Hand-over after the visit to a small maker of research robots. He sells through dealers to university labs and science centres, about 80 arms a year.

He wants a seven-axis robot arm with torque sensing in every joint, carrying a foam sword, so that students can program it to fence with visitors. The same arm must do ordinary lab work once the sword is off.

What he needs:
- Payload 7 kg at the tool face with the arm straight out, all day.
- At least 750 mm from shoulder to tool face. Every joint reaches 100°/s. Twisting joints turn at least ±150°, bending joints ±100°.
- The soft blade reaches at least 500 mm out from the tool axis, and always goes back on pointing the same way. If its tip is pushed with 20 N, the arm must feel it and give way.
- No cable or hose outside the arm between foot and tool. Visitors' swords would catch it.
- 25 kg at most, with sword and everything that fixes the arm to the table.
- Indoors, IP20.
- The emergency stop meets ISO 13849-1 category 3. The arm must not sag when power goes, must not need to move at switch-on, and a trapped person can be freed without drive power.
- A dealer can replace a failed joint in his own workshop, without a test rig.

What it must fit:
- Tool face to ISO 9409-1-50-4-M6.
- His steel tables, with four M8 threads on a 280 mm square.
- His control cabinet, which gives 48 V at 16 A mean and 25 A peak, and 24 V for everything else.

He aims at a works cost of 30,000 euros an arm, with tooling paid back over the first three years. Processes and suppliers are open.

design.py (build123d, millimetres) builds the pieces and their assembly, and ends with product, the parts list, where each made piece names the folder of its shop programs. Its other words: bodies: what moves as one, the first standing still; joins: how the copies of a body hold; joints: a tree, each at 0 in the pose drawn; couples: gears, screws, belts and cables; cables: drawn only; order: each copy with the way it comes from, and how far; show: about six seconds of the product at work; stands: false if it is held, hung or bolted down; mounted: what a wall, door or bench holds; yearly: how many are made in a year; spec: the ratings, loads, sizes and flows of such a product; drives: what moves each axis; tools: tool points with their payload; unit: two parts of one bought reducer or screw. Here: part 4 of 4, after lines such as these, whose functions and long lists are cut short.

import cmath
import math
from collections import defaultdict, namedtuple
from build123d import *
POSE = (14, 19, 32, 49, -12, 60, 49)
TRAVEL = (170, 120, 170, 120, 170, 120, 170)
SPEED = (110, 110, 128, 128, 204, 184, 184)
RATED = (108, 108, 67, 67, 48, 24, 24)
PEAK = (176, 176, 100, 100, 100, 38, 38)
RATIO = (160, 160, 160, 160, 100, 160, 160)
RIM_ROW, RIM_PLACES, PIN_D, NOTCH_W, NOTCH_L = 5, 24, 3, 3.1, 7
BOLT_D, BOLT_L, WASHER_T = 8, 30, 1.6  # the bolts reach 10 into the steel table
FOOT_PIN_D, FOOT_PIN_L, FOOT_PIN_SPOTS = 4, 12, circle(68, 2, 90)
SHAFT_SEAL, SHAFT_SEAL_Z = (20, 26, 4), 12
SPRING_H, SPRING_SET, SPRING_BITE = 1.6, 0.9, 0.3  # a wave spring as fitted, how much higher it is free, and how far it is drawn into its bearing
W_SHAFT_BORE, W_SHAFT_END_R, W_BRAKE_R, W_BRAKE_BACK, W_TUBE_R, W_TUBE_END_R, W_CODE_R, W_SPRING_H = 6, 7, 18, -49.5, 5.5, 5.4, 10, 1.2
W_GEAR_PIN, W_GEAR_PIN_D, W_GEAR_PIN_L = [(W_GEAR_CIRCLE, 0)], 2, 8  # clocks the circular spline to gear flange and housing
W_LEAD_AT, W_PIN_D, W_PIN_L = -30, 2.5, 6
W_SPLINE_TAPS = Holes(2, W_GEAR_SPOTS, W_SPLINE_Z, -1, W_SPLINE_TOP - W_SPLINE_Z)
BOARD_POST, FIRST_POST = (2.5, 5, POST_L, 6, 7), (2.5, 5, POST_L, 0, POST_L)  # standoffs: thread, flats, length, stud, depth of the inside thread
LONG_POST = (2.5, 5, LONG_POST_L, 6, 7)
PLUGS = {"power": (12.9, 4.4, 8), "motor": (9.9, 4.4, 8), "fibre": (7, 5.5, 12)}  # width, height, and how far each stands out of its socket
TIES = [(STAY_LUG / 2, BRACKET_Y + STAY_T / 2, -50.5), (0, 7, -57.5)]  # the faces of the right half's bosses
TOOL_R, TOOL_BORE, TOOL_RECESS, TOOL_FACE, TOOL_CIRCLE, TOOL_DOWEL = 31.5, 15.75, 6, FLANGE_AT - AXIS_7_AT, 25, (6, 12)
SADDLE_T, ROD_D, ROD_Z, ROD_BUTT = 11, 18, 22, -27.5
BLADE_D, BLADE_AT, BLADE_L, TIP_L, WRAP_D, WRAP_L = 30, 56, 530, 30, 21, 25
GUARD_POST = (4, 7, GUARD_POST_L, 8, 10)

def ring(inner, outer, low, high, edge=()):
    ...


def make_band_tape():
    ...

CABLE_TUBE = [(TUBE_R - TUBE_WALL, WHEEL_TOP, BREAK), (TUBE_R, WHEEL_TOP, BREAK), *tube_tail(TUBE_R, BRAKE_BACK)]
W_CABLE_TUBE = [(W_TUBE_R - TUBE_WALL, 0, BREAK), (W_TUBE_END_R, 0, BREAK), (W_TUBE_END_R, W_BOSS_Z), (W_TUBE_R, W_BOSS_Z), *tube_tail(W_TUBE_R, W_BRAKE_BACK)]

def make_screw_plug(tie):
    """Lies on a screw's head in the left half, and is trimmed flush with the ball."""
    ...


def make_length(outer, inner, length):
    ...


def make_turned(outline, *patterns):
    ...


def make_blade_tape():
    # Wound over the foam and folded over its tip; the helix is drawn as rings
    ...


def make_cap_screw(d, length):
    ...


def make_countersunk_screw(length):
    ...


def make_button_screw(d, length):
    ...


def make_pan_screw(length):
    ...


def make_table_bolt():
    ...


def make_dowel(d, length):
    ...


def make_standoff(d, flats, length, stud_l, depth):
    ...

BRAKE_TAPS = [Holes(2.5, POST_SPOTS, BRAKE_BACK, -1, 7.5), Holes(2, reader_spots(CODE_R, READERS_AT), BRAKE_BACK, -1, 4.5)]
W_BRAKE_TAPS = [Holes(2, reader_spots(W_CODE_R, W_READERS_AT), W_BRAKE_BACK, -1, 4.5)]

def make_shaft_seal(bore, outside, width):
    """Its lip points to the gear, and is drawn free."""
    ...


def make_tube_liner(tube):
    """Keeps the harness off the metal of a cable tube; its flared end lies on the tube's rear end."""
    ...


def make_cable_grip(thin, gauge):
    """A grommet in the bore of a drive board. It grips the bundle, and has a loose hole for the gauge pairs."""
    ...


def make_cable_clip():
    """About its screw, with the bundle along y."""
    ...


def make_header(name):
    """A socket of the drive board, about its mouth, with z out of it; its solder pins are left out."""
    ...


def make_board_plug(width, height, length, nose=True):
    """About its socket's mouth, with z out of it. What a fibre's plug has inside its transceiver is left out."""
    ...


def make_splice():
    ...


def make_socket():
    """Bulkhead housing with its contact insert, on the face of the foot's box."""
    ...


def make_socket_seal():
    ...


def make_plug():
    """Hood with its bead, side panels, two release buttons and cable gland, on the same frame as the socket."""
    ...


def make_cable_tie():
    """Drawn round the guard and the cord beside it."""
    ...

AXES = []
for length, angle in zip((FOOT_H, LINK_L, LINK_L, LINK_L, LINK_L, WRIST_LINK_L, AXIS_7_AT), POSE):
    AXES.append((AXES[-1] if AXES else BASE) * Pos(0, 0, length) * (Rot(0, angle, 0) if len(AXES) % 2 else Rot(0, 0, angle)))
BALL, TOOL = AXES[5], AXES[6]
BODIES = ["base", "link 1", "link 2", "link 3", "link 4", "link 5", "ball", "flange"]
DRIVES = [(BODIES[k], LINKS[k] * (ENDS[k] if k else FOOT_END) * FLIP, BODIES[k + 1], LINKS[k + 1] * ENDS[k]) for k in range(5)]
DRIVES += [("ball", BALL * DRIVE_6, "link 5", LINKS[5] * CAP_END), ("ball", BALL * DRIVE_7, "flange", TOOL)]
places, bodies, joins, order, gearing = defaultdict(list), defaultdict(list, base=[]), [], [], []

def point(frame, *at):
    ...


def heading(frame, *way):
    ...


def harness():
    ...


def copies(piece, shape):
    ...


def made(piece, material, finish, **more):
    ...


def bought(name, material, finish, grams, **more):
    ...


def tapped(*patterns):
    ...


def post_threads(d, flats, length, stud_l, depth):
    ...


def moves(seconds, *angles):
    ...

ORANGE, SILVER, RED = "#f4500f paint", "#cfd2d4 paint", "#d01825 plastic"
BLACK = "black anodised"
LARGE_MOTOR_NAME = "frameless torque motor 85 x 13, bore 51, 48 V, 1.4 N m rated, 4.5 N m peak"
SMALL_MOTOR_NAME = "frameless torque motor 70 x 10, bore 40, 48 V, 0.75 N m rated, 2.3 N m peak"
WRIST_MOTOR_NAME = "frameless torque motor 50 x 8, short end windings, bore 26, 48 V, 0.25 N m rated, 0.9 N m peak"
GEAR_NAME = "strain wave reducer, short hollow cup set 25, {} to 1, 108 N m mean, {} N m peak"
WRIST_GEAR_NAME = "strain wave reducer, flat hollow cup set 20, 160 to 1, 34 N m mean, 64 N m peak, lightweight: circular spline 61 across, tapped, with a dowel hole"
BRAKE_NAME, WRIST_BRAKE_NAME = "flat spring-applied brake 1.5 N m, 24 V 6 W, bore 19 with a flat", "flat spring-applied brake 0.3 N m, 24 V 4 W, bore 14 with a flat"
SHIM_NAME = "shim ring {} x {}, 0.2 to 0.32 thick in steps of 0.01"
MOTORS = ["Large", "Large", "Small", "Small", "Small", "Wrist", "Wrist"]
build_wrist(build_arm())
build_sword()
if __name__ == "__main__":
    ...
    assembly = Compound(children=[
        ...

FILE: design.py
        *copies("Shaft seal", make_shaft_seal(*SHAFT_SEAL)),  # Shaft seal
        *copies("Arm tube liner", make_tube_liner(CABLE_TUBE)),  # Arm tube liner
        *copies("Wrist tube liner", make_tube_liner(W_CABLE_TUBE)),  # Wrist tube liner
        *copies("Arm cable grip", make_cable_grip(False, True)),  # Arm cable grip
        *copies("Forearm cable grip", make_cable_grip(True, True)),  # Forearm cable grip
        *copies("Wrist cable grip", make_cable_grip(True, False)),  # Wrist cable grip
        *copies("Upper screw plug", make_screw_plug(TIES[0])),  # Upper screw plug
        *copies("Lower screw plug", make_screw_plug(TIES[1])),  # Lower screw plug
        *copies("Cable clip", make_cable_clip()),  # Cable clip
        *copies("Power socket", make_header("power in")),  # Power socket
        *copies("Motor socket", make_header("motor")),  # Motor socket
        *copies("Power plug", make_board_plug(*PLUGS["power"])),  # Power plug
        *copies("Motor plug", make_board_plug(*PLUGS["motor"])),  # Motor plug
        *copies("Fibre plug", make_board_plug(*PLUGS["fibre"], nose=False)),  # Fibre plug
        *copies("Fibre splice", make_splice()),  # Fibre splice
        *copies("Band tape", make_band_tape()),  # Band tape
        *copies("Blade tape", make_blade_tape()),  # Blade tape
        *copies("Tape wrap", make_length(WRAP_D, ROD_D, WRAP_L)),  # Tape wrap
        *copies("Cable tie", make_cable_tie()),  # Cable tie
        *copies("Base socket", make_socket()),  # Base socket
        *copies("Socket seal", make_socket_seal()),  # Socket seal
        *copies("Base plug", make_plug()),  # Base plug
        *copies("Board post", make_standoff(*BOARD_POST)),  # Board post
        *copies("First post", make_standoff(*FIRST_POST)),  # First post
        *copies("Long post", make_standoff(*LONG_POST)),  # Long post
        *copies("Guard post", make_standoff(*GUARD_POST)),  # Guard post
        *copies("Screw M2x5", make_cap_screw(2, 5)),  # Screw M2x5
        *copies("Screw M2x6", make_cap_screw(2, 6)),  # Screw M2x6
        *copies("Screw M2x8", make_cap_screw(2, 8)),  # Screw M2x8
        *copies("Screw M2x10", make_cap_screw(2, 10)),  # Screw M2x10
        *copies("Screw M2x12", make_cap_screw(2, 12)),  # Screw M2x12
        *copies("Screw M2x20", make_cap_screw(2, 20)),  # Screw M2x20
        *copies("Screw M2.5x6", make_cap_screw(2.5, 6)),  # Screw M2.5x6
        *copies("Screw M2.5x8", make_cap_screw(2.5, 8)),  # Screw M2.5x8
        *copies("Screw M3x8", make_cap_screw(3, 8)),  # Screw M3x8
        *copies("Screw M3x10", make_cap_screw(3, 10)),  # Screw M3x10
        *copies("Screw M3x12", make_cap_screw(3, 12)),  # Screw M3x12
        *copies("Screw M3x14", make_cap_screw(3, 14)),  # Screw M3x14
        *copies("Screw M3x16", make_cap_screw(3, 16)),  # Screw M3x16
        *copies("Screw M3x35", make_cap_screw(3, 35)),  # Screw M3x35
        *copies("Screw M4x8", make_cap_screw(4, 8)),  # Screw M4x8
        *copies("Screw M4x12", make_cap_screw(4, 12)),  # Screw M4x12
        *copies("Screw M4x30", make_cap_screw(4, 30)),  # Screw M4x30
        *copies("Screw M5x16", make_cap_screw(5, 16)),  # Screw M5x16
        *copies("Screw M6x12", make_cap_screw(6, 12)),  # Screw M6x12
        *copies("Rim screw", make_button_screw(4, 8)),  # Rim screw
        *copies("Mounting screw", make_countersunk_screw(8)),  # Mounting screw
        *copies("Band screw", make_pan_screw(3)),  # Band screw
        *copies("Pan screw M2x4", make_pan_screw(4)),  # Pan screw M2x4
        *copies("Table bolt", make_table_bolt()),  # Table bolt
        *copies("Table washer", make_turned(ring(4.2, 8, 0, WASHER_T))),  # Table washer
        *copies("Dowel 6x12", make_dowel(*TOOL_DOWEL)),  # Dowel 6x12
        *copies("Dowel 4x12", make_dowel(FOOT_PIN_D, FOOT_PIN_L)),  # Dowel 4x12
        *copies("Dowel 3x8", make_dowel(PIN_D, 8)),  # Dowel 3x8
        *copies("Dowel 2.5x6", make_dowel(W_PIN_D, W_PIN_L)),  # Dowel 2.5x6
        *copies("Dowel 2x8", make_dowel(W_GEAR_PIN_D, W_GEAR_PIN_L)),  # Dowel 2x8
    ])

product = {
    "name": "Seven-axis lightweight robot arm with a foam sword",
    "yearly": 80,
    "pieces": {
        **made("Mounting plate", "aluminium 6061-T6", "aluminium"),
        **made("Foot", "aluminium A356", ORANGE),
        **made("Link", "aluminium A356", ORANGE),
        **made("Wrist link", "aluminium A356", ORANGE),
        **made("Dome", "ABS", SILVER),
        **made("Band", "aluminium 5052-H32", "aluminium", flexible=True),
        **made("Drive housing", "aluminium 7075-T6", "aluminium"),
        **made("Output ring", "aluminium 7075-T6", "aluminium"),
        **made("Gear flange", "aluminium 7075-T6", "aluminium"),
        **made("Output drum", "aluminium 7075-T6", "aluminium"),
        **made("Sensor wheel", "aluminium 7075-T6", "aluminium"),
        **made("Clamp plate", "steel C45", "steel"),
        **made("Motor shaft", "alloy steel 42CrMo4", "steel"),
        **made("Large rotor hub", "aluminium 6061-T6", "aluminium"),
        **made("Small rotor hub", "aluminium 6061-T6", "aluminium"),
        **made("Large motor can", "aluminium 6061-T6", "aluminium"),
        **made("Small motor can", "aluminium 6061-T6", "aluminium"),
        **made("Cable tube", "aluminium 6061-T6", "aluminium"),
        **made("Wrist housing", "aluminium 7075-T6", "aluminium"),
        **made("Wrist gear flange", "aluminium 7075-T6", "aluminium"),
        **made("Wrist mounting ring", "aluminium 7075-T6", "aluminium"),
        **made("Wrist output ring", "aluminium 7075-T6", "aluminium"),
        **made("Sensor cup", "aluminium 7075-T6", "aluminium"),
        **made("Wrist bracket", "aluminium 7075-T6", "aluminium"),
        **made("Wrist clamp plate", "steel C45", "steel"),
        **made("Wrist shaft", "alloy steel 42CrMo4", "steel"),
        **made("Wrist cable tube", "aluminium 6061-T6", "aluminium"),
        **made("Board carrier", "aluminium 5052-H32", "aluminium"),
        **made("Right ball half", "aluminium A356", SILVER),
        **made("Left ball half", "aluminium A356", SILVER),
        **made("Ball stay", "aluminium 7075-T6", "aluminium"),
        **made("Collar", "aluminium 6061-T6", BLACK),
        **made("Tool flange", "aluminium 7075-T6", BLACK),
        **made("Control board", "FR4", "green"),
        **made("Drive board", "FR4", "green"),
        **made("Gauge board", "FR4", "green"),
        **made("Saddle", "aluminium 6061-T6", BLACK),
        **made("Clamp half", "aluminium 6061-T6", "aluminium"),
        **made("Guard", "spring steel", "blackened steel"),
        **made("Sword rod", "beech", "beech"),
        **made("Blade", "foam", "dark grey plastic"),
        **made("Blade tip", "foam", "dark grey plastic"),
        **made("Grease washer", "rubber NBR", "black rubber"),
        **made("Wrist grease washer", "rubber NBR", "black rubber"),
        **made("Wrist bearing seal", "rubber NBR", "black rubber"),
        **made("Insulator", "PET", "white plastic"),
        **made("Arm shield", "steel DC01", "zinc steel"),
        **made("Arm shield spacer", "aluminium 5052-H32", "aluminium"),
        **made("Wrist shield", "steel DC01", "zinc steel"),
        **made("Wrist shield spacer", "aluminium 5052-H32", "aluminium"),
        **made("Sensor cover", "PA12", "white plastic"),
        **made("Wrist sensor cover", "PA12", "white plastic"),
        "Large stator": bought(LARGE_MOTOR_NAME, "laminated silicon steel", "steel", 164),
        "Large windings": bought(LARGE_MOTOR_NAME, "copper, potted", "copper", 168),
        "Large rotor": bought(LARGE_MOTOR_NAME, "steel ring with neodymium magnets", "nickel", 120),
        "Small stator": bought(SMALL_MOTOR_NAME, "laminated silicon steel", "steel", 89),
        "Small windings": bought(SMALL_MOTOR_NAME, "copper, potted", "copper", 103),
        "Small rotor": bought(SMALL_MOTOR_NAME, "steel ring with neodymium magnets", "nickel", 72),
        "Wrist stator": bought(WRIST_MOTOR_NAME, "laminated silicon steel", "steel", 40),
        "Wrist windings": bought(WRIST_MOTOR_NAME, "copper, potted", "copper", 30),
        "Wrist rotor": bought(WRIST_MOTOR_NAME, "steel ring with neodymium magnets", "nickel", 26),
        "Gear 160 circular spline": bought(GEAR_NAME.format(160, 176), "ductile iron", "grey steel", 145),
        "Gear 160 flexspline": bought(GEAR_NAME.format(160, 176), "alloy steel", "bright steel", 62),
        "Gear 160 wave generator": bought(GEAR_NAME.format(160, 176), "bearing steel", "bright steel", 95),
        "Gear 100 circular spline": bought(GEAR_NAME.format(100, 157), "ductile iron", "grey steel", 145),
        "Gear 100 flexspline": bought(GEAR_NAME.format(100, 157), "alloy steel", "bright steel", 62),
        "Gear 100 wave generator": bought(GEAR_NAME.format(100, 157), "bearing steel", "bright steel", 95),
        "Wrist gear circular spline": bought(WRIST_GEAR_NAME, "ductile iron", "grey steel", 36, threads=tapped(W_SPLINE_TAPS)),
        "Wrist gear flexspline": bought(WRIST_GEAR_NAME, "alloy steel", "bright steel", 24),
        "Wrist gear wave generator": bought(WRIST_GEAR_NAME, "bearing steel", "bright steel", 48),
        "Friction shim": bought("diamond friction shim for gear size 25", "steel", "grey steel", 1),
        "Wrist friction shim": bought("diamond friction shim for gear size 20", "steel", "grey steel", 0.5),
        "Output bearing inner ring": bought("slim crossed roller bearing 80 x 96 x 8, sealed, 10 kN", "bearing steel", "ground steel", 55),
        "Wrist output bearing inner ring": bought("slim crossed roller bearing 60 x 71 x 5, 4 kN", "bearing steel", "ground steel", 20),
        "Motor bearing inner ring": bought("ball bearing 6804-2RS, 20 x 32 x 7", "bearing steel", "ground steel", 7),
        "Wrist motor bearing inner ring": bought("ball bearing 6702-2RS, 15 x 21 x 4", "bearing steel", "ground steel", 1.4),
        "Output bearing outer ring": bought("slim crossed roller bearing 80 x 96 x 8, sealed, 10 kN", "bearing steel", "ground steel", 55),
        "Wrist output bearing outer ring": bought("slim crossed roller bearing 60 x 71 x 5, 4 kN", "bearing steel", "ground steel", 20),
        "Motor bearing outer ring": bought("ball bearing 6804-2RS, 20 x 32 x 7", "bearing steel", "ground steel", 11),
        "Wrist motor bearing outer ring": bought("ball bearing 6702-2RS, 15 x 21 x 4", "bearing steel", "ground steel", 2),
        "Output bearing inner shim": bought(SHIM_NAME.format(80, 86), "steel", "bright steel", 1.2),
        "Output bearing outer shim": bought(SHIM_NAME.format(91, 96), "steel", "bright steel", 1.1),
        "Wrist output bearing inner shim": bought(SHIM_NAME.format(60, 64), "steel", "bright steel", 0.6),
        "Wrist output bearing outer shim": bought(SHIM_NAME.format(67, 71), "steel", "bright steel", 0.7),
        "Wave spring": bought(f"wave spring washer for a bore of 32, 31.6 x 26.4 x 0.4, three waves, free height {SPRING_H + SPRING_SET:g}, 50 N", "spring steel", "bright steel", 0.7, flexible=True),
        "Wrist wave spring": bought(f"wave spring washer for a bore of 21, 20.6 x 17.6 x 0.25, three waves, free height {W_SPRING_H + SPRING_SET:g}, 25 N", "spring steel", "bright steel", 0.2, flexible=True),
        "Brake": bought(BRAKE_NAME, "steel, copper coil", "blackened steel", 190, threads=tapped(*BRAKE_TAPS)),
        "Brake disc": bought(BRAKE_NAME, "steel with friction lining", "steel", 22),
        "Wrist brake": bought(WRIST_BRAKE_NAME, "steel, copper coil", "blackened steel", 48, threads=tapped(*W_BRAKE_TAPS)),
        "Wrist brake disc": bought(WRIST_BRAKE_NAME, "steel with friction lining", "steel", 7),
        "Arm motor code ring": bought("absolute magnetic code ring 28, bore 19", "steel, ferrite rim", "dark grey plastic", 5),
        "Arm output code ring": bought("absolute magnetic code ring 24, bore 13", "steel, ferrite rim", "dark grey plastic", 5),
        "Wrist motor code ring": bought("absolute magnetic code ring 20, bore 14", "steel, ferrite rim", "dark grey plastic", 2.5),
        "Wrist output code ring": bought("absolute magnetic code ring 16, bore 10", "steel, ferrite rim", "dark grey plastic", 2),
        "Motor reader": bought("magnetic encoder read head, absolute 16 bit, 3.3 V", "potted plastic", "black plastic", 1),
        "Output reader": bought("magnetic encoder read head, absolute 18 bit, 3.3 V", "potted plastic", "blue plastic", 1),
        "Reader spacer": bought("mounting block 3.5 for an encoder read head", "pa66", "black plastic", 0.6),
        "Strain gauge": bought("foil strain gauge 350 ohm", "constantan on polyimide", "#b8762a plastic", 0.01),
        "Lip seal": bought("V-ring seal V-14A", "rubber NBR", "black rubber", 0.6),
        "Wrist lip seal": bought("miniature V-ring seal for shaft 11, 2 x 3.3", "rubber NBR", "black rubber", 0.2),
        "Shaft seal": bought("radial shaft seal 20 x 26 x 4", "rubber NBR", "black rubber", 1.5),
        "Arm tube liner": bought("thin-wall nylon sleeve 12, cut to 111 and flared", "pa66", "natural white nylon", 1.2),
        "Wrist tube liner": bought("thin-wall nylon sleeve 9, cut to 60 and flared", "pa66", "natural white nylon", 0.5),
        "Arm cable grip": bought("slit multi-hole grommet for a hole of 18, cores of 2", "rubber NBR", "black rubber", 1),
        "Forearm cable grip": bought("slit multi-hole grommet for a hole of 18, cores of 1.35", "rubber NBR", "black rubber", 1),
        "Wrist cable grip": bought("slit seven-hole grommet for a hole of 18, cores of 1.35", "rubber NBR", "black rubber", 1),
        "Upper screw plug": bought("silicone round cord 6.2, silver grey, 18 long, trimmed flush", "silicone", "#cfd2d4 plastic", 0.5),
        "Lower screw plug": bought("silicone round cord 6.2, silver grey, 19 long, trimmed flush", "silicone", "#cfd2d4 plastic", 0.5),
        "Cable clip": bought("nylon P-clip for a bundle of 7", "pa66", "black plastic", 0.4),
        "Power socket": bought("right-angle board socket, 4 poles at 3 pitch, 13 A a pole", "tinned copper pins in a nylon body", "black plastic", 1.2),
        "Motor socket": bought("right-angle board socket, 3 poles at 3 pitch, 13 A a pole", "tinned copper pins in a nylon body", "black plastic", 0.9),
        "Power plug": bought("latching crimp plug, 4 poles at 3 pitch, 13 A a pole", "pa66", "black plastic", 1.2),
        "Motor plug": bought("latching crimp plug, 3 poles at 3 pitch, 13 A a pole", "pa66", "black plastic", 0.9),
        "Fibre plug": bought("clip-on latching plug for plastic fibre", "pa66", "grey plastic", 0.4),
        "Fibre splice": bought("in-line splice for plastic fibre, with two collet nuts", "pa66", "black plastic", 0.5),
        "Band tape": bought("double-sided acrylic tape 8 x 0.4, removable", "acrylic", "grey plastic", 1, flexible=True),
        "Blade tape": bought("PVC adhesive tape 25 wide, wound", "PVC", RED, 22, flexible=True),
        "Tape wrap": bought("PVC adhesive tape 25 wide, wound", "PVC", RED, 3, flexible=True),
        "Cable tie": bought("cable tie 2.5 x 100, nylon, 80 N", "pa66", "natural white nylon", 0.3, flexible=True),
        "Base socket": bought("hybrid bulkhead socket, 2 power contacts 40 A, 8 signal, 2 optical", "zinc die casting", "nickel", 160),
        "Socket seal": bought("profile gasket of the bulkhead socket", "rubber NBR", "black rubber", 3),
        "Base plug": bought("hybrid plug in a latching hood with gland M25, 40 A", "zinc die casting", "nickel", 280),
        "Board post": bought("male-female hexagon standoff M2.5 x 10 + 6, 5 across flats, brass", "brass", "brass", 1.8, threads=post_threads(*BOARD_POST)),
        "First post": bought("female-female hexagon standoff M2.5 x 10, 5 across flats, brass", "brass", "brass", 1.4, threads=post_threads(*FIRST_POST)),
        "Long post": bought("male-female hexagon standoff M2.5 x 12 + 6, 5 across flats, brass", "brass", "brass", 2.1, threads=post_threads(*LONG_POST)),
        "Guard post": bought("zinc-plated steel pillar M4 x 30, stud 8, 7 across flats", "steel", "zinc steel", 9.8, threads=post_threads(*GUARD_POST)),
        "Screw M2x5": {"bought": "ISO4762 M2x5"},
        "Screw M2x6": {"bought": "ISO4762 M2x6"},
        "Screw M2x8": {"bought": "ISO4762 M2x8"},
        "Screw M2x10": {"bought": "ISO4762 M2x10"},
        "Screw M2x12": {"bought": "ISO4762 M2x12"},
        "Screw M2x20": {"bought": "ISO4762 M2x20"},
        "Screw M2.5x6": {"bought": "ISO4762 M2.5x6"},
        "Screw M2.5x8": {"bought": "ISO4762 M2.5x8"},
        "Screw M3x8": {"bought": "ISO4762 M3x8"},
        "Screw M3x10": {"bought": "ISO4762 M3x10"},
        "Screw M3x12": {"bought": "ISO4762 M3x12"},
        "Screw M3x14": {"bought": "ISO4762 M3x14"},
        "Screw M3x16": {"bought": "ISO4762 M3x16"},
        "Screw M3x35": {"bought": "ISO4762 M3x35"},
        "Screw M4x8": {"bought": "ISO4762 M4x8"},
        "Screw M4x12": {"bought": "ISO4762 M4x12"},
        "Screw M4x30": {"bought": "ISO4762 M4x30"},
        "Screw M5x16": {"bought": "ISO4762 M5x16"},
        "Screw M6x12": {"bought": "ISO4762 M6x12"},
        "Rim screw": {"bought": "ISO7380 M4x8"},
        "Mounting screw": {"bought": "ISO10642 M3x8"},
        "Band screw": {"bought": "ISO7045 M2x3"},
        "Pan screw M2x4": {"bought": "ISO7045 M2x4"},
        "Table bolt": {"bought": "ISO4017 M8x30"},
        "Table washer": {"bought": "ISO7089 M8"},
        "Dowel 6x12": {"bought": "ISO2338 6x12"},
        "Dowel 4x12": {"bought": "ISO2338 4x12"},
        "Dowel 3x8": {"bought": "ISO2338 3x8"},
        "Dowel 2.5x6": {"bought": "ISO2338 2.5x6"},
        "Dowel 2x8": {"bought": "ISO2338 2x8"},
    },
    "bodies": dict(bodies),
    "joins": joins,
    "joints": [
        *({"name": f"axis {n}", "type": "hinge", "on": BODIES[n - 1], "moves": BODIES[n], "at": point(frame, 0, 0, 0), "axis": heading(frame, 0, 1 - n % 2, n % 2),
           "range": [-TRAVEL[n - 1] - POSE[n - 1], TRAVEL[n - 1] - POSE[n - 1]]} for n, frame in enumerate(AXES, 1)),
        *({"name": f"motor {n}", "type": "hinge", "on": DRIVES[n - 1][0], "moves": f"rotor {n}", "at": point(frame, 0, 0, 0), "axis": heading(frame, 0, 1 - n % 2, n % 2)}
          for n, frame in enumerate(AXES, 1))],
    # The motor of axis 6 rides on the body that it turns, so its rotor runs the other way
    "couples": [{"follows": f"motor {n}", "drive": f"axis {n}", "ratio": RATIO[n - 1] * (1 if n == 6 else -1), "between": pair, "unit": True} for n, pair in enumerate(gearing, 1)],
    "drives": [{"joint": f"axis {n}", "by": [f"{size} {part}-{MOTORS[:n].count(size)}" for part in ("stator", "rotor")], "rated": RATED[n - 1], "peak": PEAK[n - 1],
                "speed": SPEED[n - 1], "brake": True} for n, size in enumerate(MOTORS, 1)],
    "tools": [{"on": "Tool flange-1", "at": point(TOOL, 0, 0, TOOL_FACE), "payload_kg": 7}],
    # Rails. All come from the controller's cabinet, through the black cable and the base plug, and pass from board to board through the cable tubes:
    #   48 V motor bus, 16 A mean and 25 A peak: two red and two black FEP cores of 1.3 mm2 (0.5 past axis 5), from drive board to drive board, on two 13 A contacts a pole.
    #     That feeds axes 1 and 2 together at peak torque and full speed (20 A); the controller plans every move so that the sum of all seven stays under the peak
    #   24 V logic, 0.5 A; 24 V STOP, 5 mA; 24 V BRAKES, 1 A on two cores; stop loops A and B, 10 mA each: grey cable of eight cores, from control board to control board
    #   data: an optical ring, out through every control board on one orange fibre and back from axis 7 on the other
    # The cabinet fuses each rail, and the black cable's screen earths the arm through the socket's shell and the foot's bare face.
    # Its brake chopper lies on the arm's side of the contactors and holds the bus under 54 V; all that is on the bus bears 90 V or more
    # On each drive board, from the bus, by a converter that dies 0.13 s after STOP: 12 V, 0.1 A for the gates.
    # On each control board, from the 24 V: 3.3 V, 0.2 A for controller, monitor, readers and gauges
    # Each of the seven axes has:
    #   motor, 12 A peak on axes 1 and 2, 8 A on 3 and 4, 13 A on 5, 6 A on 6 and 7: the bridge of its drive board (100 V, 50 A switches, 40 kHz), black lead
    #   brake, 0.25 A to open it and half of that to hold it: from BRAKES through two switches on its drive board, blue lead; they are opened in turn
    #   motor encoder and both heads of the output encoder: its control board, three grey leads. All are absolute, and the board keeps the rotor's pole angle
    #     and the joint's zero from the cartridge's test run, so nothing has to move at power-up
    #   torque sensor: eight gauges, in two bridges, on red wires to the gauge board, and from there the yellow pairs through the tube to its control board
    #   the white lead, which takes gate signals, currents, temperature, STOP and BRAKES between its two boards
    # The end plug on axis 7 feeds both stop loops from the logic rail, which no stop cuts. Each runs to its own channel of the cabinet's safety relay, through its own contact
    # of the pendant's stop button and its own relay on every control board: the controller holds A's, the monitor B's. Each relay is opened for 3 ms in turn, and both
    # processors read both loops back, so a relay that sticks or a core that is bridged shows, and the other loop stops the arm (ISO 13849-1, category 3)
    # When a loop opens, the controllers ramp the motors down and the safety relay cuts BRAKES; the coils are empty in 5 ms, and the brakes close while the bridges still hold.
    # 0.3 s later it cuts 48 V and STOP, so the gates die whatever a processor does (stop category 1). If the mains fail, the cabinet's capacitors carry that stop through
    # To start: with both loops closed and tested, the reset key brings in 48 V, STOP and BRAKES, and each motor takes up its load before its brake opens
    # The pendant's release key, held down, feeds BRAKES alone, and opens the chosen joint without drive power
    # There is no fan: the drives give their heat to the castings, those of axes 6 and 7 through the bracket to the ball's halves
    "cables": harness(),
    "order": order,
    "show": [moves(1.2, 60, -15, 10, 40, 20, 30, 100), moves(1.1, -10, 35, 40, 55, -40, 70, 20), moves(1.2, -50, -10, -30, 50, 60, 40, -60),
             moves(1.3, 30, 30, -50, 70, 120, -45, -110), moves(1.4, *POSE)],
    "stands": False,
    "mounted": ["Mounting plate-1", *(f"Table bolt-{k}" for k in range(1, 5))],
    "spec": {"grams": 22500, "volts": 48, "ip": 20, "mates": [["Tool flange-1", "PCD 50"]]},
}
